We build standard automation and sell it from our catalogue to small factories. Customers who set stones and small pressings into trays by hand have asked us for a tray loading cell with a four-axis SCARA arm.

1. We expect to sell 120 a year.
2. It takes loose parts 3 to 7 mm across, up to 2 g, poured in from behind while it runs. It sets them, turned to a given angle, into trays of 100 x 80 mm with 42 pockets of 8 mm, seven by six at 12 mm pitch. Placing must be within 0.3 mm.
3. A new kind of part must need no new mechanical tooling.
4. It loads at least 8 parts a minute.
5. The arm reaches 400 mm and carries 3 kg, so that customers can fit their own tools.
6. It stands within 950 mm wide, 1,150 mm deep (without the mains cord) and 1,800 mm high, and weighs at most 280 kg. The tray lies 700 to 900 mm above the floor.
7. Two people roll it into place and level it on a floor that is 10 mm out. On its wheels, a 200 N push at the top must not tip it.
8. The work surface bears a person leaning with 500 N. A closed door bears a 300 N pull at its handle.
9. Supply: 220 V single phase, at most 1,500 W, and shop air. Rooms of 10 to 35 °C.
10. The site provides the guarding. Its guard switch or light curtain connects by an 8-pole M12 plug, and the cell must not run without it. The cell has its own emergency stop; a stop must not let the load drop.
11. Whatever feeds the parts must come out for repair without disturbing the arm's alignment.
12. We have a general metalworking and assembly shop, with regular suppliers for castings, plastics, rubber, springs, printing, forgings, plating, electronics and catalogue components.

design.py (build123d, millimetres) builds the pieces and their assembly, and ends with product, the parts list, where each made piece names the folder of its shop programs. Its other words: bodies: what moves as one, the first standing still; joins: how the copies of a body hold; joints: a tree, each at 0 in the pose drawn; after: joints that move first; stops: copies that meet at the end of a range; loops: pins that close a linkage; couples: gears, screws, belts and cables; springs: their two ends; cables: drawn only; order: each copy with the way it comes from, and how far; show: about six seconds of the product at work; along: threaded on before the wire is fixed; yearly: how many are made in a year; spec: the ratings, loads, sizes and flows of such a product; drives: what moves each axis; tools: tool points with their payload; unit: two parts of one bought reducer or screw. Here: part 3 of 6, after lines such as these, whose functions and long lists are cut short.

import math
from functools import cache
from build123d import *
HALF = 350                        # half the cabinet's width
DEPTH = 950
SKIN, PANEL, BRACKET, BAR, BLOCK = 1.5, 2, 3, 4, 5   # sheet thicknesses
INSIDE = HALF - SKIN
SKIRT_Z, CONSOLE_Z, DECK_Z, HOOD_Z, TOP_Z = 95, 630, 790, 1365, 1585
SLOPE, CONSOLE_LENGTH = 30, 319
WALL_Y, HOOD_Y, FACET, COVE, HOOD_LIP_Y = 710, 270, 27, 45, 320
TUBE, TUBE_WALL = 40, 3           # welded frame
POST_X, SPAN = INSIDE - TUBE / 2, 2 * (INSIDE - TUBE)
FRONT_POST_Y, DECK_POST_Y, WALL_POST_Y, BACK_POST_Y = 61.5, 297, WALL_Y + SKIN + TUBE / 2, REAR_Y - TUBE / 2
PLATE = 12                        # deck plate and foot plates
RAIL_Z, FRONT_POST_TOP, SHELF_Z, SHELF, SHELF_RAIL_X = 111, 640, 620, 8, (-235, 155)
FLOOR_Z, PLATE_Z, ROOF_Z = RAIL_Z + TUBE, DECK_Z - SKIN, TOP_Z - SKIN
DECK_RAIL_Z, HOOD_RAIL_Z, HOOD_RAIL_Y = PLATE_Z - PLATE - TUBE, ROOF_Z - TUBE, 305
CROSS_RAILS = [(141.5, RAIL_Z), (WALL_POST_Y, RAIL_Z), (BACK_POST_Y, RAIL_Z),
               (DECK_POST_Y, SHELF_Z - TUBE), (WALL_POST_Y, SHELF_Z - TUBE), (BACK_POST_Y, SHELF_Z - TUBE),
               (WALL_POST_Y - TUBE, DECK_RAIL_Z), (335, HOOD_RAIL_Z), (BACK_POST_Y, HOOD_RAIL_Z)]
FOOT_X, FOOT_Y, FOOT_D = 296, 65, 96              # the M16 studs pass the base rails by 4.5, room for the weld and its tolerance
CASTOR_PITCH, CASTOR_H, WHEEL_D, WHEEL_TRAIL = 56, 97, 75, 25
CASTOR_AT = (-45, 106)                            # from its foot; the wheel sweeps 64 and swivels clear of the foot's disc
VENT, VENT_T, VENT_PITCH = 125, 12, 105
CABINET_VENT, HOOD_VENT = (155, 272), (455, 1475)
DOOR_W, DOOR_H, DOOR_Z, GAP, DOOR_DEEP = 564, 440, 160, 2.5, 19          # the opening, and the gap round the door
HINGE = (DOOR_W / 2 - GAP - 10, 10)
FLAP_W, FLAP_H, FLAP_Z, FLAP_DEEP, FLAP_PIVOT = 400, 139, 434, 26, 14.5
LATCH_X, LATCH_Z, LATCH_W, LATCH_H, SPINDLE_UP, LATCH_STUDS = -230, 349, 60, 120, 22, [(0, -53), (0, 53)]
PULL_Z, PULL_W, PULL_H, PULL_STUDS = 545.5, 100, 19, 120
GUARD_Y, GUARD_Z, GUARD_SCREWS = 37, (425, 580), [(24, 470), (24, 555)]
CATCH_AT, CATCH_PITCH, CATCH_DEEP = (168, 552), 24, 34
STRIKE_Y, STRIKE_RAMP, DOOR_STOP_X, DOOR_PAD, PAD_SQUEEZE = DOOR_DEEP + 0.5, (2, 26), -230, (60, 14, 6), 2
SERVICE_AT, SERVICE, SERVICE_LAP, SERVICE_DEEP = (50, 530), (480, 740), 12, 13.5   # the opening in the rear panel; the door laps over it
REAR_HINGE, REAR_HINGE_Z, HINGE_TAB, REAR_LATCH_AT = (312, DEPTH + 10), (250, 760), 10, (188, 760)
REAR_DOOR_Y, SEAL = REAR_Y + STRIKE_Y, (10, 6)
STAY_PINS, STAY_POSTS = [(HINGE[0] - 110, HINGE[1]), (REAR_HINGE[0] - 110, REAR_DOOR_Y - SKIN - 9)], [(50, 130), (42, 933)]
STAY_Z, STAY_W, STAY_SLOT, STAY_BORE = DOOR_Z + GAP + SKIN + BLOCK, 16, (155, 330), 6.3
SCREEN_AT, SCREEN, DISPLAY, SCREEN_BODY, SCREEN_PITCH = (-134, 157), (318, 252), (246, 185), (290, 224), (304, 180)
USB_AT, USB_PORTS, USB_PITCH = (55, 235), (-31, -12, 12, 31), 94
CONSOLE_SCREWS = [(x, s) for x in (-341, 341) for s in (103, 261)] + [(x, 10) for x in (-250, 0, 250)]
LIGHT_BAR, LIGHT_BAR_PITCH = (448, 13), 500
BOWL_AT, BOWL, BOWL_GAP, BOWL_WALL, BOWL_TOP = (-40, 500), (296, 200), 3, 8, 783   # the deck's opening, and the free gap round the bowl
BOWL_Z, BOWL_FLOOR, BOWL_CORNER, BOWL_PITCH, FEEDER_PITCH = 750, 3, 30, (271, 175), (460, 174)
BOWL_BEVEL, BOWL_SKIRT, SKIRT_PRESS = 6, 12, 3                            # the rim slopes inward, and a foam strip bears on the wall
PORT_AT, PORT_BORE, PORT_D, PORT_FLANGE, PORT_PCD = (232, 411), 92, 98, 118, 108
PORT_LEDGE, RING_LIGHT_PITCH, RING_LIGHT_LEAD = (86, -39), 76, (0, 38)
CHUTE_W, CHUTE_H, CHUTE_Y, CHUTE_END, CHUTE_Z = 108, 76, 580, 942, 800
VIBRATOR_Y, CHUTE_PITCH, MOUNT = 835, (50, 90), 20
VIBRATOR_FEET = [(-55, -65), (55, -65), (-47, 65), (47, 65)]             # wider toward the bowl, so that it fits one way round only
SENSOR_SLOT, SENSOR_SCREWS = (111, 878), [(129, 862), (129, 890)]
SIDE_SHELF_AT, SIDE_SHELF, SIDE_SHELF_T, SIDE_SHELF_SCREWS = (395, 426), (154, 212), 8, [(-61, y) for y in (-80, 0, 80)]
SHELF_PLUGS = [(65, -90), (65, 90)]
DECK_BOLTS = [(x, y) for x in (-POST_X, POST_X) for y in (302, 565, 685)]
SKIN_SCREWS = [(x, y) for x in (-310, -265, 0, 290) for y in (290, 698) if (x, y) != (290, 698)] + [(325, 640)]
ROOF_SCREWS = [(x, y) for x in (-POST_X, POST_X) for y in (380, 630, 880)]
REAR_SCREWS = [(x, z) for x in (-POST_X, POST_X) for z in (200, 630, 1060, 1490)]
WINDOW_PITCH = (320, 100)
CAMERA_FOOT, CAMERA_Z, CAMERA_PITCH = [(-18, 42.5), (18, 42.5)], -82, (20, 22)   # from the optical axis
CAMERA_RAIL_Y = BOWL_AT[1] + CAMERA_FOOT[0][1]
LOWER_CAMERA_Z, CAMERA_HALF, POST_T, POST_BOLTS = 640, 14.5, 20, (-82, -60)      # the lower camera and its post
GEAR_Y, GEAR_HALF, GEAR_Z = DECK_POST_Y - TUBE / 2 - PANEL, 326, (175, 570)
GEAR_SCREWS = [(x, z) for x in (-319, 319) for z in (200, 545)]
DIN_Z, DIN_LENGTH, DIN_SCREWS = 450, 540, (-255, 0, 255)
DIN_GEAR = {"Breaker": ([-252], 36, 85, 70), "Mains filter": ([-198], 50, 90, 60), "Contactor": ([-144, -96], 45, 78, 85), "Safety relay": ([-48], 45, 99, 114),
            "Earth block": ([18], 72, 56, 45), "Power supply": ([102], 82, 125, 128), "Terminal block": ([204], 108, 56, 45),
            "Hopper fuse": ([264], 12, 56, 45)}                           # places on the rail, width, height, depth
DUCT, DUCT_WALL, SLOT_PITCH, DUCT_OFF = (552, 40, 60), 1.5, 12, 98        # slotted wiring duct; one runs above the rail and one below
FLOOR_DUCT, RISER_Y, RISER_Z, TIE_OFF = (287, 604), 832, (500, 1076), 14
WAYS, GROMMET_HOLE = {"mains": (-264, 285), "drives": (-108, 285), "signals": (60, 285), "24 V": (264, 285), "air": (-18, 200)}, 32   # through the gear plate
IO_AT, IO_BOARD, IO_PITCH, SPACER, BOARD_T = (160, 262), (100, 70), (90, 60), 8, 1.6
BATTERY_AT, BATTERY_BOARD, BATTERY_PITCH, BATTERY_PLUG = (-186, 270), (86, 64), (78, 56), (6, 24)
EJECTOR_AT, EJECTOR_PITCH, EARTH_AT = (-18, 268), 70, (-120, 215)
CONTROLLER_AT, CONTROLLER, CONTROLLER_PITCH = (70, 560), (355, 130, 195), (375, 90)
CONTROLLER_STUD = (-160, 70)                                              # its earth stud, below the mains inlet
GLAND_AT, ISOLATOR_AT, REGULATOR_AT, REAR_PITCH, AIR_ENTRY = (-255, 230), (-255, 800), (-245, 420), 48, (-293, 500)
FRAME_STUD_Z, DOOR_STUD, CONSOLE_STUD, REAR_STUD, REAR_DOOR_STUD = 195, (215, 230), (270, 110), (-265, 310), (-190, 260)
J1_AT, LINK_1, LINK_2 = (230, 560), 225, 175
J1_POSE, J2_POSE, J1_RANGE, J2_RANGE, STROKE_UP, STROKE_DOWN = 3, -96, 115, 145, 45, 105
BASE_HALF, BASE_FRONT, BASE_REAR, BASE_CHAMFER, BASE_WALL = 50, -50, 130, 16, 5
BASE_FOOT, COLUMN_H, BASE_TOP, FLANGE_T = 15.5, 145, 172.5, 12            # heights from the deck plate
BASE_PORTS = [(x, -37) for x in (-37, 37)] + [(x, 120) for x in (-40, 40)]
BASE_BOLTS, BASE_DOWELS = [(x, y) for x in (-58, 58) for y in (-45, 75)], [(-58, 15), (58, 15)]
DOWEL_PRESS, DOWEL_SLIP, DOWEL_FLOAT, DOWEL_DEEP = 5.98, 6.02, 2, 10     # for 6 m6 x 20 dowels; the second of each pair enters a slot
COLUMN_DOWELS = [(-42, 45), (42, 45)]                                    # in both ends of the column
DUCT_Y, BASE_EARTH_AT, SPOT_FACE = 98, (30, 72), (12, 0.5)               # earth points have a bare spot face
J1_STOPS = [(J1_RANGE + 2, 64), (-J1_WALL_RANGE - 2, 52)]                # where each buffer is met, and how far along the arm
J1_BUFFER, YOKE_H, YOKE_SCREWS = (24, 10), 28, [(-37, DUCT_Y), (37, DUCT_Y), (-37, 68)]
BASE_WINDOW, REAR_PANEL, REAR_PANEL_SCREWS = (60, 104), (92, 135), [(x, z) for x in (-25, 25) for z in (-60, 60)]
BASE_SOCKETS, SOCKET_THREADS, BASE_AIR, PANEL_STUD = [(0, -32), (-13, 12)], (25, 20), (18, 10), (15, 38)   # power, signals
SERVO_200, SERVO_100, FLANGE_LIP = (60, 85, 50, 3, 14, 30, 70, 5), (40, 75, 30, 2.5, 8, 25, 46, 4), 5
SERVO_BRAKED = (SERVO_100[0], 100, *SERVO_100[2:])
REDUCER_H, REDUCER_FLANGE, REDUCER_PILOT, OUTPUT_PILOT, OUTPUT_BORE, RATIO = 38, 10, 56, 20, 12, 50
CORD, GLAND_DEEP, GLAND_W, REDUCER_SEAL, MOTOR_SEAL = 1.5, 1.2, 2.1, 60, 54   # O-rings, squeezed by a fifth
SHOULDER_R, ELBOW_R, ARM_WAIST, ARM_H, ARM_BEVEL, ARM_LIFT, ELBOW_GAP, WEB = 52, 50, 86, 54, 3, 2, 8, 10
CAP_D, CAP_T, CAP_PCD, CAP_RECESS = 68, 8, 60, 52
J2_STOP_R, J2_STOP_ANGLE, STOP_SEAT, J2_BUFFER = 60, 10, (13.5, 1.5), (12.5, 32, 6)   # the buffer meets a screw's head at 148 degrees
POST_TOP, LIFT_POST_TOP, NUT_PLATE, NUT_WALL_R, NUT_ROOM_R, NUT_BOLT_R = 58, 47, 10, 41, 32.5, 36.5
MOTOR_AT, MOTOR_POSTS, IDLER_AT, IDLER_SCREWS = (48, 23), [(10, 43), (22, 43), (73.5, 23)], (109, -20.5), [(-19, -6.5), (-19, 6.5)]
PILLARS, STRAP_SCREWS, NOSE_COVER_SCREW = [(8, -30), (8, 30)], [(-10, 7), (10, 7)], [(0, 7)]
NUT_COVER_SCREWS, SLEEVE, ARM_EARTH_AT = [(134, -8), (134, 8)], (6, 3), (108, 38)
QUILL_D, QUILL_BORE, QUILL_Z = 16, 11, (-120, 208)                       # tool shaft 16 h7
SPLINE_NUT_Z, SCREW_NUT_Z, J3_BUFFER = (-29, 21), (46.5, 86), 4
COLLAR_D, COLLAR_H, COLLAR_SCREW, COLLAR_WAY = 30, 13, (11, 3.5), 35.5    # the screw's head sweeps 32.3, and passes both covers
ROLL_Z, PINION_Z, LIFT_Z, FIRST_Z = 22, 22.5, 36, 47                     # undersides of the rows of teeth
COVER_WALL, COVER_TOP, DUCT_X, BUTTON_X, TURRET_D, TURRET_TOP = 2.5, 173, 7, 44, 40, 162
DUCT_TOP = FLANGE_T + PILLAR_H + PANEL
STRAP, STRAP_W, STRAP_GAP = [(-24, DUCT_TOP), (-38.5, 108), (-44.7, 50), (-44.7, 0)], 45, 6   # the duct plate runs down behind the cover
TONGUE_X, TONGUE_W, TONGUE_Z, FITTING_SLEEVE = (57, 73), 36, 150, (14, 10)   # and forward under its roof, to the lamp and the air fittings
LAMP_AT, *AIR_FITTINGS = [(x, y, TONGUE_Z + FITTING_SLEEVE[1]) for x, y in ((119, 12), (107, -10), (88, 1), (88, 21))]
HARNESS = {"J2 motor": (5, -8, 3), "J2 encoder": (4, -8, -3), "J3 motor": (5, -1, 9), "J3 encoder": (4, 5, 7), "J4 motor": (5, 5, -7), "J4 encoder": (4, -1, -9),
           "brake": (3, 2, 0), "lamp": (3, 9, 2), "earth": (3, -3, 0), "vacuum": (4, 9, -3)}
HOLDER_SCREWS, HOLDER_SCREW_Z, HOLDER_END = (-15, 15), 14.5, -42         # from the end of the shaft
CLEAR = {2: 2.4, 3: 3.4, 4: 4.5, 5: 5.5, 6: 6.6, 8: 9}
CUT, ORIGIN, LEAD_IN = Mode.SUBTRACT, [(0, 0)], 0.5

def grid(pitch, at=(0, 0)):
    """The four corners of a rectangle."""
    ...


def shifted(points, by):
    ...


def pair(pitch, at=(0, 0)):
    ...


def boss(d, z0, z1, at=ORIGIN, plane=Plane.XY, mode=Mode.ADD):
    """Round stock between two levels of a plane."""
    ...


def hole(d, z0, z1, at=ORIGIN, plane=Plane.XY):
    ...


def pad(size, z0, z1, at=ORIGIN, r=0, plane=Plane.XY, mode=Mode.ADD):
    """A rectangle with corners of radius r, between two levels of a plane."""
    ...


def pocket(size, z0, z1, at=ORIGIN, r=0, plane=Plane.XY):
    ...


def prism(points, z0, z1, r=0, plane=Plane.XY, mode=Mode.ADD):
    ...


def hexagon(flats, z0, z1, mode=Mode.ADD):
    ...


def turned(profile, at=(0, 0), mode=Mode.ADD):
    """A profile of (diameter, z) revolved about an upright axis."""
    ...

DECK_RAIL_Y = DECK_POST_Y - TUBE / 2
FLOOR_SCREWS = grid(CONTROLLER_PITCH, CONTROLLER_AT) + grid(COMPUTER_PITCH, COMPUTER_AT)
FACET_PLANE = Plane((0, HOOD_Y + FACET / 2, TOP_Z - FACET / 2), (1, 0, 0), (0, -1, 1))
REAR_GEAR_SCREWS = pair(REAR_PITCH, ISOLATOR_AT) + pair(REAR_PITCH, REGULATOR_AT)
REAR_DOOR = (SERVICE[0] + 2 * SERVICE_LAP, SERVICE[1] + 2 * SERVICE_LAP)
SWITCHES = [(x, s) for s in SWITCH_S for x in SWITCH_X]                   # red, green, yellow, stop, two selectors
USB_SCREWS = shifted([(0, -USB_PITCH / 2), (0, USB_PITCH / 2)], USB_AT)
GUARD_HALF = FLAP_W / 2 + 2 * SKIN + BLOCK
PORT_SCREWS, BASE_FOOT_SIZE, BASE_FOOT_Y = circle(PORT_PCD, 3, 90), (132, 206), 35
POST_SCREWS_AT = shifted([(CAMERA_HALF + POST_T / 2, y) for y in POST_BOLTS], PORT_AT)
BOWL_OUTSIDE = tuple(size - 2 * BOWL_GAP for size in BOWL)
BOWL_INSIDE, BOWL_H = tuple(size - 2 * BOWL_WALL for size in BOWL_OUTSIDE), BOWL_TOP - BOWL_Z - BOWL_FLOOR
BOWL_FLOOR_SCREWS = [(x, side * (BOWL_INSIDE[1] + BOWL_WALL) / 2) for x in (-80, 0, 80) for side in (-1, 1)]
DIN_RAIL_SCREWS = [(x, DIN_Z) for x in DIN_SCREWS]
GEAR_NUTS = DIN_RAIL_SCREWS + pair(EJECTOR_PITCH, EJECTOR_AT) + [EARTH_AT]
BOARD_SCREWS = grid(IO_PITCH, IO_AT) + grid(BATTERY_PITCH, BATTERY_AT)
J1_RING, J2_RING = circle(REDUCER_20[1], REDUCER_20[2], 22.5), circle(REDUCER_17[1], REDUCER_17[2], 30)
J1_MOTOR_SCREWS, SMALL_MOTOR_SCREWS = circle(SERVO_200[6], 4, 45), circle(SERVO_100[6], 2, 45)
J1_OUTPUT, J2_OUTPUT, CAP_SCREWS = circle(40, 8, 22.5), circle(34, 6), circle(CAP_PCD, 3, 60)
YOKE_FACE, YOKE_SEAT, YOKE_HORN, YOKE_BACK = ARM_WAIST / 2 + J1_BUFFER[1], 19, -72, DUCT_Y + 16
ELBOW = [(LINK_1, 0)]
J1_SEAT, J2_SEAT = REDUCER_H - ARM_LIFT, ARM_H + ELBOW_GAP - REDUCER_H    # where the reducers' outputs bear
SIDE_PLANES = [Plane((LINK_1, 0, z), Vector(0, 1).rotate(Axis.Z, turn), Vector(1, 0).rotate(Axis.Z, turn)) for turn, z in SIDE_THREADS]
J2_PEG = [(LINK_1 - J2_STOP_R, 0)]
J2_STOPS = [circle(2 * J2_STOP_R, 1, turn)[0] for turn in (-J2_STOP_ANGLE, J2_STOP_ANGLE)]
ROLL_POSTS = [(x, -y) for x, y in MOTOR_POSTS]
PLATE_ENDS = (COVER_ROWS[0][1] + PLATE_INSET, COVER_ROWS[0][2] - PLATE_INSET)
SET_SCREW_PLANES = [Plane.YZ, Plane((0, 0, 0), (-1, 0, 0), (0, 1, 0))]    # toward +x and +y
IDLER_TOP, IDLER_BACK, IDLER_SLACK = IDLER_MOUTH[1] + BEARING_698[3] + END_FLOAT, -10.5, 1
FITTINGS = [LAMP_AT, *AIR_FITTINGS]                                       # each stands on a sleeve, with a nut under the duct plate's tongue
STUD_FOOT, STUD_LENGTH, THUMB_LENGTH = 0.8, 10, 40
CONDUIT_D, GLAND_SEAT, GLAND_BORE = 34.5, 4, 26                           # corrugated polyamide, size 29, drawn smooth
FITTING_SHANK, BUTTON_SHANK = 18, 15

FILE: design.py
@cache
def make_cable_clamp():
    """A slit rubber insert; squeezed in the gland, it takes the pull and the twist off each lead's plug"""
    with BuildPart() as part:
        boss(GLAND_BORE + 1, -4, 4)
        for d, u, v in HARNESS.values():
            hole(d, -4, 4, [(u, v)])
    return part.part


@cache
def make_air_fitting():
    with BuildPart() as part:
        hexagon(12, 0, 4)
        turned([(0, -FITTING_SHANK), (10, -FITTING_SHANK), (10, 9), (8, 9), (8, 10.5), (11, 10.5), (11, 12), (0, 12)])
        hole(4.1, -FITTING_SHANK, 12)
    return part.part


@cache
def make_tool_fitting():
    with BuildPart() as part:
        turned([(2.5, -5), (5, -5), (5, 0), (9.5, 0), (9.5, 14), (4.1, 14), (4.1, 3), (2.5, 3)])
    return part.part


@cache
def make_run_lamp():
    with BuildPart() as part:
        boss(22, 0, 12)
        fillet(part.edges().sort_by(Axis.Z)[-1], 8)
        boss(10, -FITTING_SHANK, 0)
    return part.part


@cache
def make_brake_button():
    with BuildPart() as part:
        turned([(0, -BUTTON_SHANK), (12, -BUTTON_SHANK), (12, 0), (17, 0), (17, 10), (12, 10), (12, 14), (0, 14)])
    return part.part


@cache
def make_luer_adapter():
    """ISO 80369-7 male cone."""
    with BuildPart() as part:
        turned([(2, -19.5), (4, -19.5), (4.45, -12), (14, -12), (16, -11), (16, 0), (5, 0), (5, 6), (2, 6)])
    return part.part


@cache
def make_pick_needle():
    """ISO 80369-7 female cone; it wedges 2 mm short of the adapter's shoulder."""
    with BuildPart() as part:
        turned([(1.6, -26), (2.1, -26), (2.1, -18), (4, -18), (7, -9), (13, -7), (13, -5), (8, -5), (8, 0), (4.3, 0), (3.82, -8), (1.6, -10)])
    return part.part


@cache
def base_socket(d):
    with BuildPart() as part:
        turned([(0, -14), (d, -14), (d, 0), (d + 6, 0), (d + 6, 3), (d + 1, 3), (d + 1, 12), (0, 12)])
    return part.part


@cache
def make_guard_socket():
    """IEC 61076-2-101 M12, A-coded"""
    with BuildPart() as part:
        hexagon(19, 0, 4)
        boss(16, -10, 14)
        hole(12, 5, 14)
    return part.part


@cache
def make_guard_plug():
    with BuildPart() as part:
        turned([(0, 7), (12, 7), (12, 14), (20, 14), (20, 52), (14, 62), (0, 62)])
    return part.part


@cache
def make_cord_gland():
    with BuildPart() as part:
        hexagon(24, 0, 5)
        turned([(0, -10), (20, -10), (20, 5), (23, 8), (23, 20), (16, 26), (0, 26)])
        hole(10, -10, 26)
    return part.part


@cache
def make_tube_gland():
    with BuildPart() as part:
        hexagon(15, 0, 4)
        turned([(0, -8), (12, -8), (12, 4), (15, 6), (15, 15), (11, 19), (0, 19)])
        hole(6, -8, 19)
    return part.part


# ---------------------------------------------------------------- bought parts: cabinet
@cache
def make_foot():
    with BuildPart() as part:
        turned([(0, 5), (FOOT_D, 5), (FOOT_D, 13), (FOOT_D - 6, 16), (30, 27), (16, 27), (16, 135), (0, 135)])
        hexagon(24, 27, 42)
    return part.part


@cache
def make_castor_plate():
    with BuildPart() as part:
        pad((72, 72), -3, 0, r=6)
        boss(50, -13, -3)
        hole(CLEAR[6], -3, 0, grid((CASTOR_PITCH,) * 2))
    return part.part


AXLE = (-WHEEL_TRAIL, WHEEL_D / 2 - CASTOR_H)


@cache
def make_castor_fork():
    with BuildPart() as part:
        pad((48, 37), -16, -13, r=2)
        for y in (16, -18.5):
            prism([(20, -15), (-22, -15), (AXLE[0] - 13, AXLE[1] - 8), (AXLE[0] + 10, AXLE[1] - 12), (16, -35)], y, y + 2.5, plane=Plane.XZ)
        boss(8, -18.5, 18.5, [AXLE], Plane.XZ)
        for y in (18.5, -22.5):
            boss(14, y, y + 4, [AXLE], Plane.XZ)
    return part.part


@cache
def make_castor_wheel():
    with BuildPart() as part:
        boss(WHEEL_D, -14, 14, [AXLE], Plane.XZ)
        fillet(part.edges().filter_by(GeomType.CIRCLE), 6)
        for y in (11, -14):
            hole(52, y, y + 3, [AXLE], Plane.XZ)
        boss(20, -15.9, 15.9, [AXLE], Plane.XZ)
        hole(8, -16, 16, [AXLE], Plane.XZ)
    return part.part


@cache
def make_vent():
    with BuildPart() as part:
        pad((VENT, VENT), 0, VENT_T, r=5)
        chamfer(part.edges().group_by(Axis.Z)[-1], 2)
        pocket((94, 6), 0, VENT_T, [(0, 10 * k) for k in range(-4, 5)])
        pocket((94, 94), 0, 6)
        hole(4, 0, 10, grid((VENT_PITCH,) * 2))
    return part.part


@cache
def make_fan():
    with BuildPart() as part:
        pad((120, 120), 0, 25, r=6)
        hole(114, 0, 25)
        boss(42, 0, 23)
        pad((116, 5), 0, 3)
        with PolarLocations(37, 7):
            with Locations((0, 0, 13)):
                Box(36, 24, 1.5, rotation=(35, 0, 0))
        hole(CLEAR[4], 0, 25, grid((VENT_PITCH,) * 2))
    return part.part


@cache
def make_latch():
    """A quarter-turn lock; the sector behind its face limits the handle."""
    at = (0, SPINDLE_UP)
    with BuildPart() as part:
        pad((LATCH_W, LATCH_H), 0, 2.5, r=1.5)
        pad((44, 88), -17, 0, r=2)
        boss(4, -8, 0, LATCH_STUDS)
        pocket((30, 9), -10, 2.5, [(0, -38)], r=2)
        hole(14.06, -17, 2.5, [at])
        pocket((15, 15), -10.05, -5.95, [(-5.5, SPINDLE_UP - 5.5)])
    return part.part


@cache
def make_latch_handle():
    with BuildPart() as part:
        pad((30, 78), 2.6, 6, [(0, -17)], r=3)
        boss(14, -STRIKE_Y, 2.6)
        pad((12, 4), -10, -6, [(-6, 0)])
        pad((8, 8), -STRIKE_Y - BLOCK, -STRIKE_Y)
        hole(5, -STRIKE_Y - BLOCK, -12)
    return part.part


PULL_FLANGE = 3


@cache
def make_flap_pull():
    """Fitted from behind; its hollow reaches 8 mm up behind the face, and a fingertip hooks there."""
    with BuildPart() as part:
        pad((PULL_W, PULL_H), -SKIN, 1, r=1)
        pad((PULL_STUDS + 16, PULL_H), -SKIN - PULL_FLANGE, -SKIN, r=2)
        pad((72, PULL_H + 8), -22, -SKIN, [(0, 4)], r=3)
        pocket((66, PULL_H - 3), -20, 1, r=2)
        pocket((66, PULL_H + 5), -20, -3, [(0, 4)], r=2)
        hole(6, -SKIN - PULL_FLANGE, -SKIN, pair(PULL_STUDS))
    return part.part


HINGE_D, HINGE_PIN, HINGE_HALF = 12, 6, 40


@cache
def make_hinge_pin():
    """The lower half of a weld-on hinge"""
    with BuildPart() as part:
        turned([(0, -HINGE_HALF), (HINGE_D - 4, -HINGE_HALF), (HINGE_D, 4 - HINGE_HALF), (HINGE_D, 0), (HINGE_PIN, 0), (HINGE_PIN, 19), (HINGE_PIN - 2, 20), (0, 20)])
        pad((6, HINGE_TAB), 4 - HINGE_HALF, -1, [(0, -HINGE_TAB / 2)])
    return part.part


@cache
def make_hinge_socket():
    with BuildPart() as part:
        turned([(0, 0), (HINGE_D, 0), (HINGE_D, HINGE_HALF - 4), (HINGE_D - 4, HINGE_HALF), (0, HINGE_HALF)])
        pad((HINGE_TAB, 6), 1, HINGE_HALF - 4, [(-HINGE_TAB / 2, 0)])
        hole(HINGE_PIN + 0.1, 0, 22)
    return part.part


@cache
def make_door_seal():
    wide, thick = SEAL
    with BuildPart() as part:
        pad([size + wide - SKIN for size in REAR_DOOR], -thick, 0)
        pocket([size - wide - SKIN for size in REAR_DOOR], -thick, 0)
    return part.part


@cache
def make_flap_catch():
    with BuildPart() as part:
        pad((36, 12), 2 - CATCH_DEEP, 0)
        pad((30, 2), -CATCH_DEEP, 2 - CATCH_DEEP, [(0, -3), (0, 3)])      # pole plates
        hole(3, -8, 0, pair(CATCH_PITCH))
    return part.part


@cache
def make_keyboard():
    with BuildPart() as part:
        pad((286, 84), 0, 10, r=4)
        pad((16, 13), 10, 13, [(19.5 * (i - 6.5), 15.5 * (j - 2)) for i in range(14) for j in range(5)])
    return part.part


@cache
def make_mouse():
    with BuildPart() as part:
        for z, w, length in ((0, 48, 92), (8, 50, 97), (17, 58, 100), (24, 52, 84), (29, 26, 44)):
            with BuildSketch(Plane.XY.offset(z)):
                Ellipse(length / 2, w / 2, rotation=90)
        loft()
        boss(18, -3, 3, [(26, 20)], Plane.YZ)
    return part.part


@cache
def make_screen():
    with BuildPart() as part:
        pad(SCREEN, 0, 7, r=6)
        chamfer(part.edges().group_by(Axis.Z)[-1], 1.5)
        pad(SCREEN_BODY, -42, 0, r=3)
        pocket((DISPLAY[0] + 3, DISPLAY[1] + 3), 4, 7)
        hole(4, 0, 5.5, grid(SCREEN_PITCH))
        hole(4, 6, 7, [(130, 112)])                                       # its power lamp
    return part.part


@cache
def slab(size, z0, z1):
    with BuildPart() as part:
        pad(size, z0, z1)
    return part.part


@cache
def make_switch_bezel():
    with BuildPart() as part:
        turned([(0, -17), (22, -17), (22, 0), (30, 0), (30, 6), (28, 8), (24, 8), (24, 3), (0, 3)])
    return part.part


@cache
def make_contact_block():
    with BuildPart() as part:
        boss(30, -19, -PANEL)
        pad((30, 42), -56, -19, r=2)
        hole(22, -18, -PANEL)
        pocket((1, 42), -56, -26)
    return part.part


@cache
def make_button_cap():
    with BuildPart() as part:
        turned([(0, 3), (24, 3), (24, 10), (22, 11), (0, 11.5)])
    return part.part


@cache
def make_selector_knob():
    with BuildPart() as part:
        turned([(0, 3), (24, 3), (24, 8), (27, 8), (27, 13), (23, 16), (0, 16)])
        prism([(-13, 14), (14, 14), (14, 27), (-13, 23)], -3.5, 3.5, 2, Plane.YZ)
    return part.part


@cache
def make_stop_button():
    with BuildPart() as part:
        turned([(0, 3), (24, 3), (24, 8), (30, 9), (32, 20), (40, 23), (40, 29), (35, 32), (20, 34), (0, 34.5)])
    return part.part


@cache
def make_usb_sockets():
    with BuildPart() as part:
        pad((20, USB_PITCH + 12), -24, -PANEL, r=2)
        pocket((5.2, 12.6), -11, -PANEL, [(0, s) for s in USB_PORTS])     # USB type A
        hole(3, -9, -PANEL, [(0, -USB_PITCH / 2), (0, USB_PITCH / 2)])
    return part.part


@cache
def make_light_bar():
    with BuildPart() as part:
        pad((LIGHT_BAR_PITCH + 20, 18), -14, -SKIN)
        pad((LIGHT_BAR[0] - 0.6, LIGHT_BAR[1] - 0.6), -SKIN, 0, r=1)
        hole(4, -10, -SKIN, pair(LIGHT_BAR_PITCH))
    return part.part


@cache
def make_part_sensor():
    """Looks through the wall's slot at the tool."""
    with BuildPart() as part:
        pad((32, 44), -20, 0, [(SENSOR_SLOT[0] + 8, SENSOR_SLOT[1] - 1)], r=2)
        hole(3, -8, 0, SENSOR_SCREWS)
    return part.part


# ---------------------------------------------------------------- bought parts: feeding, vision and electrics
PLATFORM_TOP, VIBRATOR_TOP = BOWL_Z - SHELF_Z - SHELF, CHUTE_Z - SHELF_Z - SHELF - MOUNT


@cache
def make_feeder():
    with BuildPart() as part:
        pad((480, 230), 0, 8, r=8)
        pad((420, 226), 8, 92, r=10)
        pocket((410, 216), 12, 88, r=6)
        boss(60, 12, 60, grid((300, 140)))                                # voice coils
        hole(20, 88, 92, grid((300, 140)))
        hole(CLEAR[8], 0, 8, grid(FEEDER_PITCH))
    return part.part


@cache
def make_feeder_platform():
    with BuildPart() as part:
        pad((360, 226), PLATFORM_TOP - 18, PLATFORM_TOP, r=10)
        pocket(BOWL_INSIDE, PLATFORM_TOP - 10, PLATFORM_TOP, r=BOWL_CORNER)
        boss(16, 60, PLATFORM_TOP - 18, grid((300, 140)))
        hole(4, PLATFORM_TOP - 12, PLATFORM_TOP, grid(BOWL_PITCH))
    return part.part

@cache
def make_bowl_skirt():
    """Stuck under the deck skin, it shuts the gap round the bowl and follows its stroke."""
    inside = [size - 2 * SKIRT_PRESS for size in BOWL_OUTSIDE]
    with BuildPart() as part:
        pad([size + 2 * BOWL_SKIRT for size in inside], -BOWL_SKIRT, 0, r=1 + BOWL_SKIRT)
        pocket(inside, -BOWL_SKIRT, 0, r=1)
    return part.part


@cache
def make_backlight():
    with BuildPart() as part:
        pad(BOWL_INSIDE, PLATFORM_TOP - 10, PLATFORM_TOP - 1, r=BOWL_CORNER)
    return part.part


@cache
def make_vibrator():
    """Its leaf springs lean away from the bowl, so the chute rises as it moves toward -y and throws the parts that way."""
    with BuildPart() as part:
        pad((130, 160), 0, 10, r=6)
        pad((80, 150), 10, 70, r=4)
        pad((56, 50), 70, 120, r=6)                                       # its magnet
        for y in (-73, 47):
            prism([(y, 65), (y + 3, 65), (y + 23, VIBRATOR_TOP - 8), (y + 20, VIBRATOR_TOP - 8)], -30, 30, plane=Plane.YZ)
        pad((70, 150), VIBRATOR_TOP - 12, VIBRATOR_TOP, r=3)
        hole(CLEAR[6], 0, 10, VIBRATOR_FEET)
        hole(5, VIBRATOR_TOP - 10, VIBRATOR_TOP, grid(CHUTE_PITCH))
    return part.part


@cache
def make_vibrator_mount():
    """On four of them the hopper rings at under 30 Hz, a third of its stroke rate."""
    with BuildPart() as part:
        boss(MOUNT, 0, MOUNT)
        boss(6, -SHELF, 0)
        hole(6, MOUNT - 7, MOUNT)
    return part.part


@cache
def make_camera():
    with BuildPart() as part:
        pad((2 * CAMERA_HALF,) * 2, -21, 21, r=1.5)
        hole(25.4, 16, 21)                                                # C-mount
        hole(3, -CAMERA_HALF, 4 - CAMERA_HALF, grid(CAMERA_PITCH), Plane.XZ)
    return part.part


@cache
def make_lens():
    with BuildPart() as part:
        turned([(0, 17), (25.4, 17), (25.4, 21), (28, 21), (28, 32), (27, 32), (27, 36), (28, 36), (28, 62), (24, 62), (22, 58), (0, 59)])
    return part.part


@cache
def make_ring_light():
    """Lights the held part for the lower camera."""
    with BuildPart() as part:
        turned([(60, 0), (90, 0), (90, 20), (86, 20), (60, 10)])
        hole(3, 0, 6, pair(RING_LIGHT_PITCH))
    return part.part


@cache
def make_din_rail():
    """EN 60715, 35 x 7.5."""
    half = [(13.5, 0), (13.5, 6.5), (17.5, 6.5), (17.5, 7.5), (12.5, 7.5), (12.5, 1)]
    with BuildPart() as part:
        prism(half + [(-y, z) for y, z in half[::-1]], -DIN_LENGTH / 2, DIN_LENGTH / 2, plane=Plane.YZ)
        hole(CLEAR[4], 0, 1, [(x, 0) for x in DIN_SCREWS])
    return part.part


def terminals(wide):
    """As many places at the ducts' slot pitch as a width holds."""
    count = int(wide // SLOT_PITCH)
    return [(k - (count - 1) / 2) * SLOT_PITCH for k in range(count)]


@cache
def din_gear(name):
    """A housing that clips on the rail, with a row of terminals above and below."""
    _, w, h, deep = DIN_GEAR[name]
    with BuildPart() as part:
        pad((w, h), 7.5, deep - 12)
        pad((w, h - 30), deep - 12, deep)
        pad((w, 44), 4, 7.5)
        pocket((w, 35), 6.5, 7.5)
        pocket((w, 33.6), 4, 6.5)
        hole(6, deep - 17, deep - 12, [(x, y) for x in terminals(w) for y in (h / 2 - 7, 7 - h / 2)])
    return part.part


@cache
def make_wiring_duct():
    """Drawn with its lid on"""
    length, wide, high = DUCT
    with BuildPart() as part:
        pad((length, wide), 0, high)
        pocket((length, wide - 2 * DUCT_WALL), DUCT_WALL, high - DUCT_WALL)
        pocket((8, wide), 6, high - 6, [(x, 0) for x in terminals(length - SLOT_PITCH)])
    return part.part


@cache
def make_grommet():
    with BuildPart() as part:
        turned([(26, 3), (38, 3), (38, 0), (GROMMET_HOLE, 0), (GROMMET_HOLE, -PANEL), (GROMMET_HOLE + 1.5, -PANEL), (GROMMET_HOLE - 1, -PANEL - 3), (26, -PANEL - 3)])
    return part.part


@cache
def make_tie_mount():
    """With its cable tie; the leads run along x."""
    with BuildPart() as part:
        pad((25, 25), 0, 3, r=2)
        pad((8, 8), 3, 7)
        boss(17, -2, 2, [(0, TIE_OFF)], Plane.YZ)
        hole(14, -4, 4, [(0, TIE_OFF)], Plane.YZ)
    return part.part


def finned_case(size, pitch, fins):
    w, d, h = size
    with BuildPart() as part:
        pad((pitch[0] + 16, d), 0, 2, r=3)
        pad((w, d), 2, h, r=3)
        pocket((w / fins / 2, d - 20), h - 10, h, [((k + 0.5) * (w - 20) / fins - w / 2 + 10, 0) for k in range(fins)])
        hole(CLEAR[4], 0, 2, grid(pitch))
    return part.part


@cache
def make_controller():
    with BuildPart() as part:
        add(finned_case(CONTROLLER, CONTROLLER_PITCH, 16))
        boss(4, CONTROLLER[1] / 2, CONTROLLER[1] / 2 + STUD_LENGTH, [CONTROLLER_STUD], Plane.XZ)
    return part.part


@cache
def make_ejector():
    with BuildPart() as part:
        pad((EJECTOR_PITCH + 14, 30), 0, 3, r=2)
        pad((56, 80), 3, 26, r=2)
        pad((16, 44), 26, 46, [(-18, 0), (0, 0), (18, 0)], r=1)           # two valves and the vacuum switch
        hole(CLEAR[4], 0, 3, pair(EJECTOR_PITCH))
    return part.part


@cache
def make_isolator():
    with BuildPart() as part:
        pad((64, 64), 0, 4, r=4)
        boss(36, 4, 14)
        pad((10, 44), 14, 30, r=3)
        boss(33, -50, 0)
        hole(CLEAR[4], 0, 4, pair(REAR_PITCH))
    return part.part


@cache
def make_regulator():
    with BuildPart() as part:
        pad((64, 24), 0, 3, r=3)
        pad((36, 44), 3, 43, [(0, 2)], r=4)
        boss(32, 20, 90, [(0, 23)], Plane.XZ)                             # filter bowl
        boss(26, -50, -24, [(0, 28)], Plane.XZ)                           # knob
        boss(36, 43, 58)                                                  # gauge
        hole(CLEAR[4], 0, 3, pair(REAR_PITCH))
    return part.part


@cache
def make_mains_plug():
    with BuildPart() as part:
        pad((40, 36), 0, 24, r=6)
        pad((18, 1.5), 9, 15, [(-28, y) for y in (-9, 0, 9)])
    return part.part


# ---------------------------------------------------------------- where things stand
def frame(origin, x, z):
    return Plane(origin, x, z).location


def spots(base, points, z=0, turn=Location()):
    return [base * Pos(x, y, z) * turn for x, y in points]


WORLD, FLIP, OUTSIDE = Location(), Rot(180, 0, 0), Rot(0, 180, 0)         # turned over about x, and about y
FRONT, REAR = Plane.XZ.location, frame((0, DEPTH, 0), (1, 0, 0), (0, -1, 0))
ALONG_X, ALONG_Y = Rot(0, 90, 0) * Rot(0, 0, 90), Rot(-90, 0, 0)         # a tube laid down; its -y wall looks down, and up
CONSOLE, GEAR, FACET_AT = Pos(0, 0, CONSOLE_Z) * Rot(SLOPE, 0, 0), Pos(0, GEAR_Y, 0) * FRONT, FACET_PLANE.location
BACK_DOOR = Pos(SERVICE_AT[0], REAR_DOOR_Y, 0) * Rot(0, 0, 180)
LATCHES = [FRONT * Pos(LATCH_X, LATCH_Z), BACK_DOOR * FRONT * Pos(*REAR_LATCH_AT)]
SPINDLES, CAM_Z = [latch * Pos(0, SPINDLE_UP) for latch in LATCHES], -STRIKE_Y - BLOCK
STAYS = [frame((*pin, STAY_Z + GAP), (post[0] - pin[0], post[1] - pin[1], 0), (0, 0, 1)) for pin, post in zip(STAY_PINS, STAY_POSTS)]
PULL = FRONT * Pos(0, PULL_Z)
CATCH = frame((CATCH_AT[0], GUARD_Y - SKIN, CATCH_AT[1]), (1, 0, 0), (0, 1, 0))
FEEDER, VIBRATOR = Pos(*BOWL_AT, SHELF_Z + SHELF), Pos(BOWL_AT[0], VIBRATOR_Y, SHELF_Z + SHELF + MOUNT)
BOWL_UNDER, PORT_WINDOW = Pos(*BOWL_AT, BOWL_Z) * FLIP, Pos(*PORT_AT, PLATE_Z + PORT_LEDGE[1])
SIDE = Pos(*SIDE_SHELF_AT, DECK_Z)
HOOD_CAMERA = Pos(*BOWL_AT, HOOD_RAIL_Z)
CAMERAS = [HOOD_CAMERA * Pos(0, 0, CAMERA_Z) * Rot(0, 180, 0), Pos(*PORT_AT, LOWER_CAMERA_Z) * Rot(0, 0, -90)]
FEET = [(x, y) for y in (FOOT_Y, DEPTH - FOOT_Y) for x in (FOOT_X, -FOOT_X)]
CASTORS = [Pos(x + math.copysign(1, x) * CASTOR_AT[0], y + math.copysign(CASTOR_AT[1], DEPTH / 2 - y), RAIL_Z - PLATE) for x, y in FEET]
SWIVELS = [at * Rot(0, 0, turn) for at, turn in zip(CASTORS, (0, 90, 90, 90))]
VENTS = [frame((side * HALF, *at), (0, side, 0), (side, 0, 0)) for at in (CABINET_VENT, HOOD_VENT) for side in (1, -1)]
PIVOTS = [Pos(*HINGE, DOOR_Z - SKIN) * OUTSIDE, Pos(*HINGE, DOOR_Z + DOOR_H + SKIN),
          *[frame((side * (FLAP_W / 2 + SKIN), FLAP_PIVOT, FLAP_Z + FLAP_PIVOT), (0, 1, 0), (side, 0, 0)) for side in (1, -1)]]

BASE = Pos(*J1_AT, PLATE_Z)
SHOULDER = BASE * Pos(0, 0, BASE_TOP)
J1_MOTOR = SHOULDER * Pos(0, 0, -FLANGE_T) * FLIP * Rot(0, 0, 90)
SOCKETS = BASE * frame((0, BASE_REAR, BASE_FOOT + COLUMN_H / 2), (-1, 0, 0), (0, 1, 0))
BATTERY = GEAR * Pos(*BATTERY_AT, SPACER)
INNER = SHOULDER * Pos(0, 0, ARM_LIFT) * Rot(0, 0, J1_POSE - 90)
ELBOW_AT = INNER * Pos(LINK_1, 0, ARM_H + ELBOW_GAP)
OUTER = ELBOW_AT * Rot(0, 0, J2_POSE)
QUILL, IDLER = OUTER * Pos(LINK_2, 0), OUTER * Pos(*IDLER_AT)
LIFT, ROLL = OUTER * Pos(*MOTOR_AT), OUTER * Pos(MOTOR_AT[0], -MOTOR_AT[1])
MOTORS = [OUTER * Pos(0, 0, FLANGE_T), LIFT * Pos(0, 0, LIFT_POST_TOP + BAR), ROLL * Pos(0, 0, POST_TOP + BAR)]   # J2, J3, J4
MOTOR_SIZES = [SERVO_100, SERVO_BRAKED, SERVO_100]
LIFT_PULLEY, ROLL_PULLEY = LIFT * Pos(0, 0, LIFT_Z) * Rot(0, 0, 25), ROLL * Pos(0, 0, FIRST_Z) * Rot(0, 0, -115)
IDLER_PULLEY, IDLER_SEAT_Z = IDLER * Pos(0, 0, FIRST_Z) * Rot(0, 0, -90), FLANGE_T + IDLER_TOP
CAPS = [INNER * Pos(0, 0, ARM_H), INNER * Pos(LINK_1, 0) * FLIP]
TOOL = QUILL * Pos(0, 0, QUILL_Z[0])
J3_BUFFERS = [QUILL * Pos(0, 0, SPLINE_NUT_Z[0]) * FLIP, QUILL * Pos(0, 0, SCREW_NUT_Z[1])]
COLLARS = [QUILL * Pos(0, 0, z) * Rot(0, 0, 180) for z in (SPLINE_NUT_Z[0] - J3_BUFFER - STROKE_UP - COLLAR_H, SCREW_NUT_Z[1] + J3_BUFFER + STROKE_DOWN)]
J1_BUFFERS = [SHOULDER * Rot(0, 0, angle - 90) * frame((r, side * YOKE_FACE, YOKE_H - J1_BUFFER[0] / 2), (1, 0, 0), (0, -side, 0))
              for side, (angle, r) in zip((1, -1), J1_STOPS)]
NEEDLE_Z, NEEDLE_TIP = HOLDER_END - 13, HOLDER_END - 39
ARM_END = OUTER * Plane.YZ.location
# Each earth screw presses its tag on a toothed washer, which bites into bare metal: gear plate, outer arm, base
EARTHS = [GEAR * Pos(*EARTH_AT), OUTER * Pos(*ARM_EARTH_AT, FLANGE_T - SPOT_FACE[1]), SHOULDER * Pos(*BASE_EARTH_AT, SPOT_FACE[1] - FLANGE_T) * FLIP]
STUDS = [frame((SPAN / 2, FRONT_POST_Y, FRAME_STUD_Z), (0, 1, 0), (-1, 0, 0)), FRONT * Pos(*DOOR_STUD, -SKIN) * FLIP,
         CONSOLE * Pos(*CONSOLE_STUD, -PANEL) * FLIP, BACK_DOOR * FRONT * Pos(*REAR_DOOR_STUD, -SKIN) * OUTSIDE]   # frame, door, console, rear door
CLINCH_STUDS, TAG_T = [REAR * Pos(*REAR_STUD), SOCKETS * Pos(*PANEL_STUD, PANEL) * OUTSIDE], 0.8   # rear panel, socket panel
CONTROLLER_EARTH = Pos(*CONTROLLER_AT, FLOOR_Z + PANEL) * FRONT * Pos(*CONTROLLER_STUD, CONTROLLER[1] / 2) * Rot(0, 0, 90)
TAGS = [at * Pos(0, 0, z) for places, z in ((EARTHS, TAG_T), (STUDS, STUD_FOOT), (CLINCH_STUDS, PANEL), ([CONTROLLER_EARTH], 0)) for at in places]

# cable ways
BRIDGE_X, RAIL_TIE_Z, TRUNK_X, SENSOR_X, FEEDER_LEAD_X = 296, SHELF_Z - TUBE / 2, (190, 240), 119, 150
WALL_RAIL_Y, BACK_RAIL_Y, HOOD_LEAD_X, PORT_LEAD_Y = WALL_POST_Y + TUBE / 2, BACK_POST_Y - TUBE / 2, 285, 412
DUCTS = [*[GEAR * Pos(0, DIN_Z + row * DUCT_OFF) for row in (1, -1)],
         *[Pos(side * FLOOR_DUCT[0], FLOOR_DUCT[1], FLOOR_Z + PANEL) * Rot(0, 0, 90) for side in (1, -1)],
         *[frame((INSIDE, RISER_Y, z), (0, 0, 1), (-1, 0, 0)) for z in RISER_Z]]
TIES = [("Gear plate-1", GEAR * Pos(BRIDGE_X, DIN_Z) * Rot(0, 0, 90)),
        *[("Cross rail-5", frame((x, WALL_RAIL_Y, RAIL_TIE_Z), (0, 0, 1), (0, 1, 0))) for x in (SENSOR_X, *TRUNK_X)],
        ("Cross rail-5", Pos(FEEDER_LEAD_X, WALL_POST_Y, SHELF_Z) * Rot(0, 0, 90)),
        *[("Cross rail-6", frame((x, BACK_RAIL_Y, RAIL_TIE_Z), (0, 0, 1), (0, -1, 0))) for x in (GLAND_AT[0], -FLOOR_DUCT[0])],
        ("Right side skin-1", frame((INSIDE, PORT_LEAD_Y, 480), (0, 0, 1), (-1, 0, 0))),
        *[("Back wall-1", Pos(HOOD_LEAD_X, y, HOOD_Z + SKIN) * Rot(0, 0, 90)) for y in (420, 620)],
        *[("Camera rail-1", Pos(x, CAMERA_RAIL_Y, HOOD_RAIL_Z) * FLIP) for x in (70, 220)]]
OUTPUTS = [INNER * Pos(0, 0, -ARM_LIFT), ELBOW_AT * FLIP]


def set_screws(pulley, z, shaft_r, length):
    return [pulley * plane.location * Pos(0, z, shaft_r + length) for plane in SET_SCREW_PLANES]


AT = {
    "Base rail": [Pos(x, FRONT_POST_Y - TUBE / 2, RAIL_Z + TUBE / 2) * ALONG_Y for x in (-POST_X, POST_X)],
    "Cross rail": [Pos(-SPAN / 2, y, z + TUBE / 2) * ALONG_X for y, z in CROSS_RAILS],
    "Front post": spots(WORLD, pair(2 * POST_X, (0, FRONT_POST_Y)), FLOOR_Z),
    "Wall post": spots(WORLD, pair(2 * POST_X, (0, WALL_POST_Y)), FLOOR_Z),
    "Back post": spots(WORLD, pair(2 * POST_X, (0, BACK_POST_Y)), FLOOR_Z, Rot(0, 0, 180)),
    "Deck rail": [Pos(x, DECK_RAIL_Y, DECK_RAIL_Z + TUBE / 2) * ALONG_Y for x in (-POST_X, POST_X)],
    "Hood rail": [Pos(x, HOOD_RAIL_Y, HOOD_RAIL_Z + TUBE / 2) * ALONG_Y for x in (-POST_X, POST_X)],
    "Foot plate": [Pos(*at, RAIL_Z - PLATE / 2) * turn * Pos(0, 0, -PLATE / 2) for at, turn in zip(FEET, (WORLD, OUTSIDE, FLIP, Rot(0, 0, 180)))],
    "Shelf rail": [Pos(x, DECK_POST_Y + TUBE / 2, SHELF_Z - TUBE / 2) * ALONG_Y for x in SHELF_RAIL_X],
    "Foot": spots(WORLD, FEET), "Foot pad": spots(WORLD, FEET),
    "Foot nut": spots(WORLD, FEET, 48), "Foot lock nut": spots(WORLD, FEET, RAIL_Z - PLATE - 14.8),
    "Castor plate": CASTORS, "Castor fork": SWIVELS, "Castor wheel": SWIVELS,
    "Vent": VENTS, "Fan": [at * Pos(0, 0, -SKIN) * OUTSIDE for at in VENTS[:2]],
    "Hinge block": PIVOTS[:2] + spots(WORLD, STAY_PINS, STAY_Z - BLOCK), "Pivot washer": PIVOTS[1:], "Pivot screw": PIVOTS,
    "Door stay": STAYS, "Stay post": spots(WORLD, STAY_POSTS, FLOOR_Z + PANEL),
    "Stay washer": spots(WORLD, STAY_PINS + STAY_POSTS, STAY_Z), "Stay screw": spots(WORLD, STAY_PINS + STAY_POSTS, STAY_Z, FLIP),
    "Hinge pin": [Pos(*REAR_HINGE, z) for z in REAR_HINGE_Z], "Hinge socket": [Pos(*REAR_HINGE, z) for z in REAR_HINGE_Z],
    "Pull stud": spots(PULL, pair(PULL_STUDS), -SKIN, FLIP), "Pull nut": spots(PULL, pair(PULL_STUDS), -SKIN - PULL_FLANGE, FLIP),
    "Flap cheek": [Pos(x, 0, 0) * Plane.YZ.location for x in (FLAP_W / 2 + SKIN, SKIN - GUARD_HALF)],
    "Floor nut": spots(WORLD, FLOOR_SCREWS, FLOOR_Z, FLIP), "Gear plate nut": spots(GEAR, GEAR_NUTS, -PANEL, FLIP), "Rear panel nut": spots(REAR, REAR_GEAR_SCREWS, PANEL),
    "Rivet nut": [*spots(WORLD, ROOF_SCREWS, ROOF_Z), *spots(REAR, REAR_SCREWS, PANEL, FLIP), *spots(GEAR, GEAR_SCREWS, -PANEL), *spots(HOOD_CAMERA, CAMERA_FOOT, 0, FLIP)],
    "Deck nut": spots(WORLD, DECK_BOLTS, PLATE_Z - PLATE),
    "Bowl screw": spots(Pos(*BOWL_AT), grid(BOWL_PITCH), BOWL_TOP), "Vibrator mount": spots(VIBRATOR, VIBRATOR_FEET, -MOUNT),
    "Latch": LATCHES, "Latch handle": SPINDLES, "Latch nut": [at for latch in LATCHES for at in spots(latch, LATCH_STUDS, -SKIN, FLIP)],
    "Latch cam": [at * Pos(0, 0, CAM_Z) * Rot(0, 0, turn) for at, turn in zip(SPINDLES, (0, 180))], "Cam washer": [at * Pos(0, 0, CAM_Z - 1) for at in SPINDLES],
    **dict.fromkeys(("Switch bezel", "Contact block"), spots(CONSOLE, SWITCHES[:3] + SWITCHES[4:])), "Selector knob": spots(CONSOLE, SWITCHES[4:], 0, Rot(0, 0, -35)),
    "Camera": CAMERAS, "Lens": CAMERAS,
    "Window nut": spots(WORLD, grid(WINDOW_PITCH, BOWL_AT), HOOD_Z + SKIN + BRACKET),
    "Standoff": spots(GEAR, BOARD_SCREWS, -PANEL), "Contactor": [GEAR * Pos(x, DIN_Z) for x in DIN_GEAR["Contactor"][0]],
    "Wiring duct": DUCTS, "Grommet": spots(GEAR, WAYS.values()), "Tie mount": [at for _, at in TIES],
    "Base dowel": spots(BASE, BASE_DOWELS, -DOWEL_DEEP), "Base washer": spots(BASE, BASE_BOLTS, BASE_FOOT),
    "Column dowel": [at for end in (0, COLUMN_H) for at in spots(BASE, COLUMN_DOWELS, BASE_FOOT + end - DOWEL_DEEP)],
    "Lock nut M20": spots(SOCKETS, BASE_SOCKETS[1:], 0, FLIP) + spots(REAR, [GLAND_AT], PANEL),
    "Reducer seal": [SHOULDER * Pos(0, 0, GLAND_DEEP / 2), OUTER * Pos(0, 0, -GLAND_DEEP / 2)], "Reducer plug": OUTPUTS,
    "Joint cap": CAPS, "J1 buffer": J1_BUFFERS, "J3 buffer": J3_BUFFERS,
    "Servo motor": MOTORS[::2], "Servo encoder": MOTORS[::2], "Servo rotor": [MOTORS[0], MOTORS[2] * Rot(0, 0, -115)],
    "Motor plate": [LIFT * Pos(0, 0, LIFT_POST_TOP), ROLL * Pos(0, 0, POST_TOP + BAR) * FLIP],
    "Nut cover sleeve": spots(OUTER, NUT_COVER_SCREWS, 0, FLIP),
    "Earth stud": STUDS, "Earth tag": TAGS, "Earth washer": EARTHS, "Earth nut": [tag * Pos(0, 0, TAG_T) for tag in TAGS[len(EARTHS):]],
    "Strap spacer": spots(ARM_END, STRAP_SCREWS, PLATE_ENDS[0] - STRAP_GAP),
    "Pillar": spots(OUTER, PILLARS, FLANGE_T),
    "Duct gland": [SHOULDER * Pos(0, DUCT_Y), OUTER * Pos(DUCT_X, 0, DUCT_TOP)],
    "Cable clamp": [SHOULDER * Pos(0, DUCT_Y, -2) * OUTSIDE, OUTER * Pos(DUCT_X, 0, DUCT_TOP)],
    "Fitting sleeve": [OUTER * Pos(x, y, TONGUE_Z) for x, y, _ in FITTINGS],
    "Fitting nut": [OUTER * Pos(x, y, TONGUE_Z - PANEL) * FLIP for x, y, _ in FITTINGS] + spots(SOCKETS, [BASE_AIR], 0, FLIP),
    "Air fitting": [OUTER * Pos(*at) for at in AIR_FITTINGS] + spots(SOCKETS, [BASE_AIR], PANEL),
    "Stop collar": COLLARS,
}

# Socket screws are 12.9. Those in the arm, the feeder and the hopper take medium threadlocker, which also seals their threads against grease:
# M3 at 2 N m, M4 at 3.5 (4 in the reducers, 2 with a button head), M5 at 7, M8 at 20; the nut cover's at 1 on their sleeves. Any screw that bears on plastic or
# runs in it gets 0.4 N m. The earth screws go in dry, at 2 N m.
SOCKET, BUTTON, SUNK, GRUB = "ISO4762", "ISO7380", "ISO10642", "ISO4026"
SCREWS = {                                                                # standard, size, length, places
    "Castor screw": (BUTTON, 6, 12, [at for castor in CASTORS for at in spots(castor, grid((CASTOR_PITCH,) * 2), -3, FLIP)]),
    "Fan screw": (SOCKET, 4, 35, [at for vent in VENTS[:2] for at in spots(vent, grid((VENT_PITCH,) * 2), -SKIN - 25, FLIP)]),
    "Vent screw": (BUTTON, 4, 10, [at for vent in VENTS[2:] for at in spots(vent, grid((VENT_PITCH,) * 2), -SKIN, FLIP)]),
    "Roof screw": (BUTTON, 5, 12, spots(WORLD, ROOF_SCREWS, TOP_Z)),
    "Rear screw": (BUTTON, 5, 12, spots(REAR, REAR_SCREWS, 0, FLIP)),
    "Isolator screw": (BUTTON, 4, 8, spots(REAR, pair(REAR_PITCH, ISOLATOR_AT), -4, FLIP)),
    "Regulator screw": (BUTTON, 4, 8, spots(REAR, pair(REAR_PITCH, REGULATOR_AT), -3, FLIP)),
    "Light bar screw": (BUTTON, 4, 8, spots(FACET_AT, pair(LIGHT_BAR_PITCH))),
    "Window screw": (SOCKET, 4, 10, spots(WORLD, grid(WINDOW_PITCH, BOWL_AT), HOOD_Z, FLIP)),
    "Sensor screw": (SOCKET, 3, 8, spots(FRONT, SENSOR_SCREWS, -WALL_Y)),
    "Console screw": (BUTTON, 4, 6, spots(CONSOLE, CONSOLE_SCREWS)),
    "Screen screw": (BUTTON, 4, 6, spots(CONSOLE, grid(SCREEN_PITCH, SCREEN_AT), -PANEL, FLIP)),
    "USB screw": (BUTTON, 3, 8, spots(CONSOLE, USB_SCREWS)),
    "Cam screw": (BUTTON, 5, 10, [at * Pos(0, 0, CAM_Z - 1) * FLIP for at in SPINDLES]),
    "Catch screw": (BUTTON, 3, 8, spots(CATCH, pair(CATCH_PITCH), SKIN)),
    "Guard screw": (BUTTON, 4, 6, [frame((side * GUARD_HALF, *at), (0, 1, 0), (side, 0, 0)) for side in (1, -1) for at in GUARD_SCREWS]),
    "Ring light screw": (BUTTON, 3, 8, spots(PORT_WINDOW, pair(RING_LIGHT_PITCH), 0, FLIP)),
    "Deck bolt": (SUNK, 6, 25, spots(WORLD, DECK_BOLTS, PLATE_Z)),
    "Post screw": (SUNK, 5, 25, spots(WORLD, POST_SCREWS_AT, PLATE_Z)),
    "Skin screw": (BUTTON, 4, 8, spots(WORLD, SKIN_SCREWS, DECK_Z)),
    "Port screw": (BUTTON, 4, 8, spots(WORLD, shifted(PORT_SCREWS, PORT_AT), PLATE_Z + 2)),
    "Shelf screw": (SUNK, 5, 20, spots(SIDE, SIDE_SHELF_SCREWS, SIDE_SHELF_T)),
    "Shelf plug": (BUTTON, 5, 8, spots(SIDE, SHELF_PLUGS, SIDE_SHELF_T)),
    "Feeder bolt": (SOCKET, 8, 16, spots(FEEDER, grid(FEEDER_PITCH), 8)),
    "Bowl floor screw": (SUNK, 3, 10, spots(BOWL_UNDER, BOWL_FLOOR_SCREWS)),
    "Vibrator screw": (SOCKET, 6, 16, spots(VIBRATOR, VIBRATOR_FEET, 10)),
    "Chute screw": (BUTTON, 5, 10, spots(VIBRATOR, grid(CHUTE_PITCH), VIBRATOR_TOP + SKIN)),
    "Bracket screw": (SOCKET, 5, 16, spots(HOOD_CAMERA, CAMERA_FOOT, -BLOCK, FLIP)),
    "Camera screw": (SOCKET, 3, 8, [at for camera in CAMERAS for at in spots(camera * FRONT, grid(CAMERA_PITCH), -CAMERA_HALF - BLOCK, FLIP)]),
    "Gear plate screw": (SOCKET, 5, 12, spots(GEAR, GEAR_SCREWS)),
    "Rail screw": (BUTTON, 4, 6, spots(GEAR, DIN_RAIL_SCREWS, 1)),
    "Earth screw": (SOCKET, 4, 8, [at * Pos(0, 0, 2 * TAG_T) for at in EARTHS]),
    "Ejector screw": (SOCKET, 4, 8, spots(GEAR, pair(EJECTOR_PITCH, EJECTOR_AT), 3)),
    "Output board screw": (BUTTON, 3, 6, spots(GEAR, grid(IO_PITCH, IO_AT), SPACER + BOARD_T)),
    "Floor screw": (SOCKET, 4, 6, spots(WORLD, FLOOR_SCREWS, FLOOR_Z + PANEL + 2)),
    "Base bolt": (SOCKET, 8, 30, spots(BASE, BASE_BOLTS, BASE_FOOT + 1.6)),
    "Base foot screw": (SOCKET, 5, 20, spots(BASE, BASE_PORTS, 5.5, FLIP)),
    "Base top screw": (SOCKET, 5, 16, spots(SHOULDER, BASE_PORTS, -5.5)),
    "Socket panel screw": (BUTTON, 4, 8, spots(SOCKETS, REAR_PANEL_SCREWS, PANEL)),
    "Battery board screw": (BUTTON, 3, 6, spots(BATTERY, grid(BATTERY_PITCH), BOARD_T)),
    "J1 motor screw": (SOCKET, 5, 16, spots(J1_MOTOR, J1_MOTOR_SCREWS, FLANGE_LIP)),
    "J1 reducer screw": (SOCKET, 4, 20, spots(SHOULDER, J1_RING, REDUCER_FLANGE)),
    "J1 shaft screw": (SOCKET, 4, 10, spots(J1_MOTOR, ORIGIN, -SERVO_200[5] - 2, FLIP)),
    "J1 stop screw": (SOCKET, 8, 30, spots(SHOULDER, YOKE_SCREWS, YOKE_SEAT)),
    "J1 output screw": (SOCKET, 5, 20, spots(INNER, J1_OUTPUT, J1_SEAT + WEB)),
    "J2 output screw": (SOCKET, 5, 20, spots(INNER, shifted(J2_OUTPUT, ELBOW[0]), J2_SEAT - WEB, FLIP)),
    "Cap screw": (SOCKET, 3, 10, [at for cap in CAPS for at in spots(cap, CAP_SCREWS, CAP_T - 3.5)]),
    "Side plug": (GRUB, 8, 8, [INNER * plane.location * Pos(0, 0, ELBOW_R - 0.5) for plane in SIDE_PLANES]),
    "J2 stop peg": (SOCKET, 8, 16, spots(INNER, J2_PEG, ARM_H - STOP_SEAT[1])),

    "J2 stop screw": (SOCKET, 8, 10, spots(OUTER, J2_STOPS, STOP_SEAT[1], FLIP)),
    "J2 reducer screw": (SOCKET, 4, 20, spots(OUTER, J2_RING, -REDUCER_FLANGE, FLIP)),
    "J2 motor screw": (SOCKET, 4, 12, spots(MOTORS[0], SMALL_MOTOR_SCREWS, FLANGE_LIP)),
    "J2 shaft screw": (SOCKET, 3, 10, spots(MOTORS[0], ORIGIN, -SERVO_100[5] - 2, FLIP)),
    "Belt motor screw": (SOCKET, 4, 10, [at for motor in MOTORS[1:] for at in spots(motor, SMALL_MOTOR_SCREWS, FLANGE_LIP)]),
    "Motor plate screw": (SOCKET, 4, 12, spots(OUTER, MOTOR_POSTS, LIFT_POST_TOP + BAR) + spots(OUTER, ROLL_POSTS, POST_TOP + BAR)),
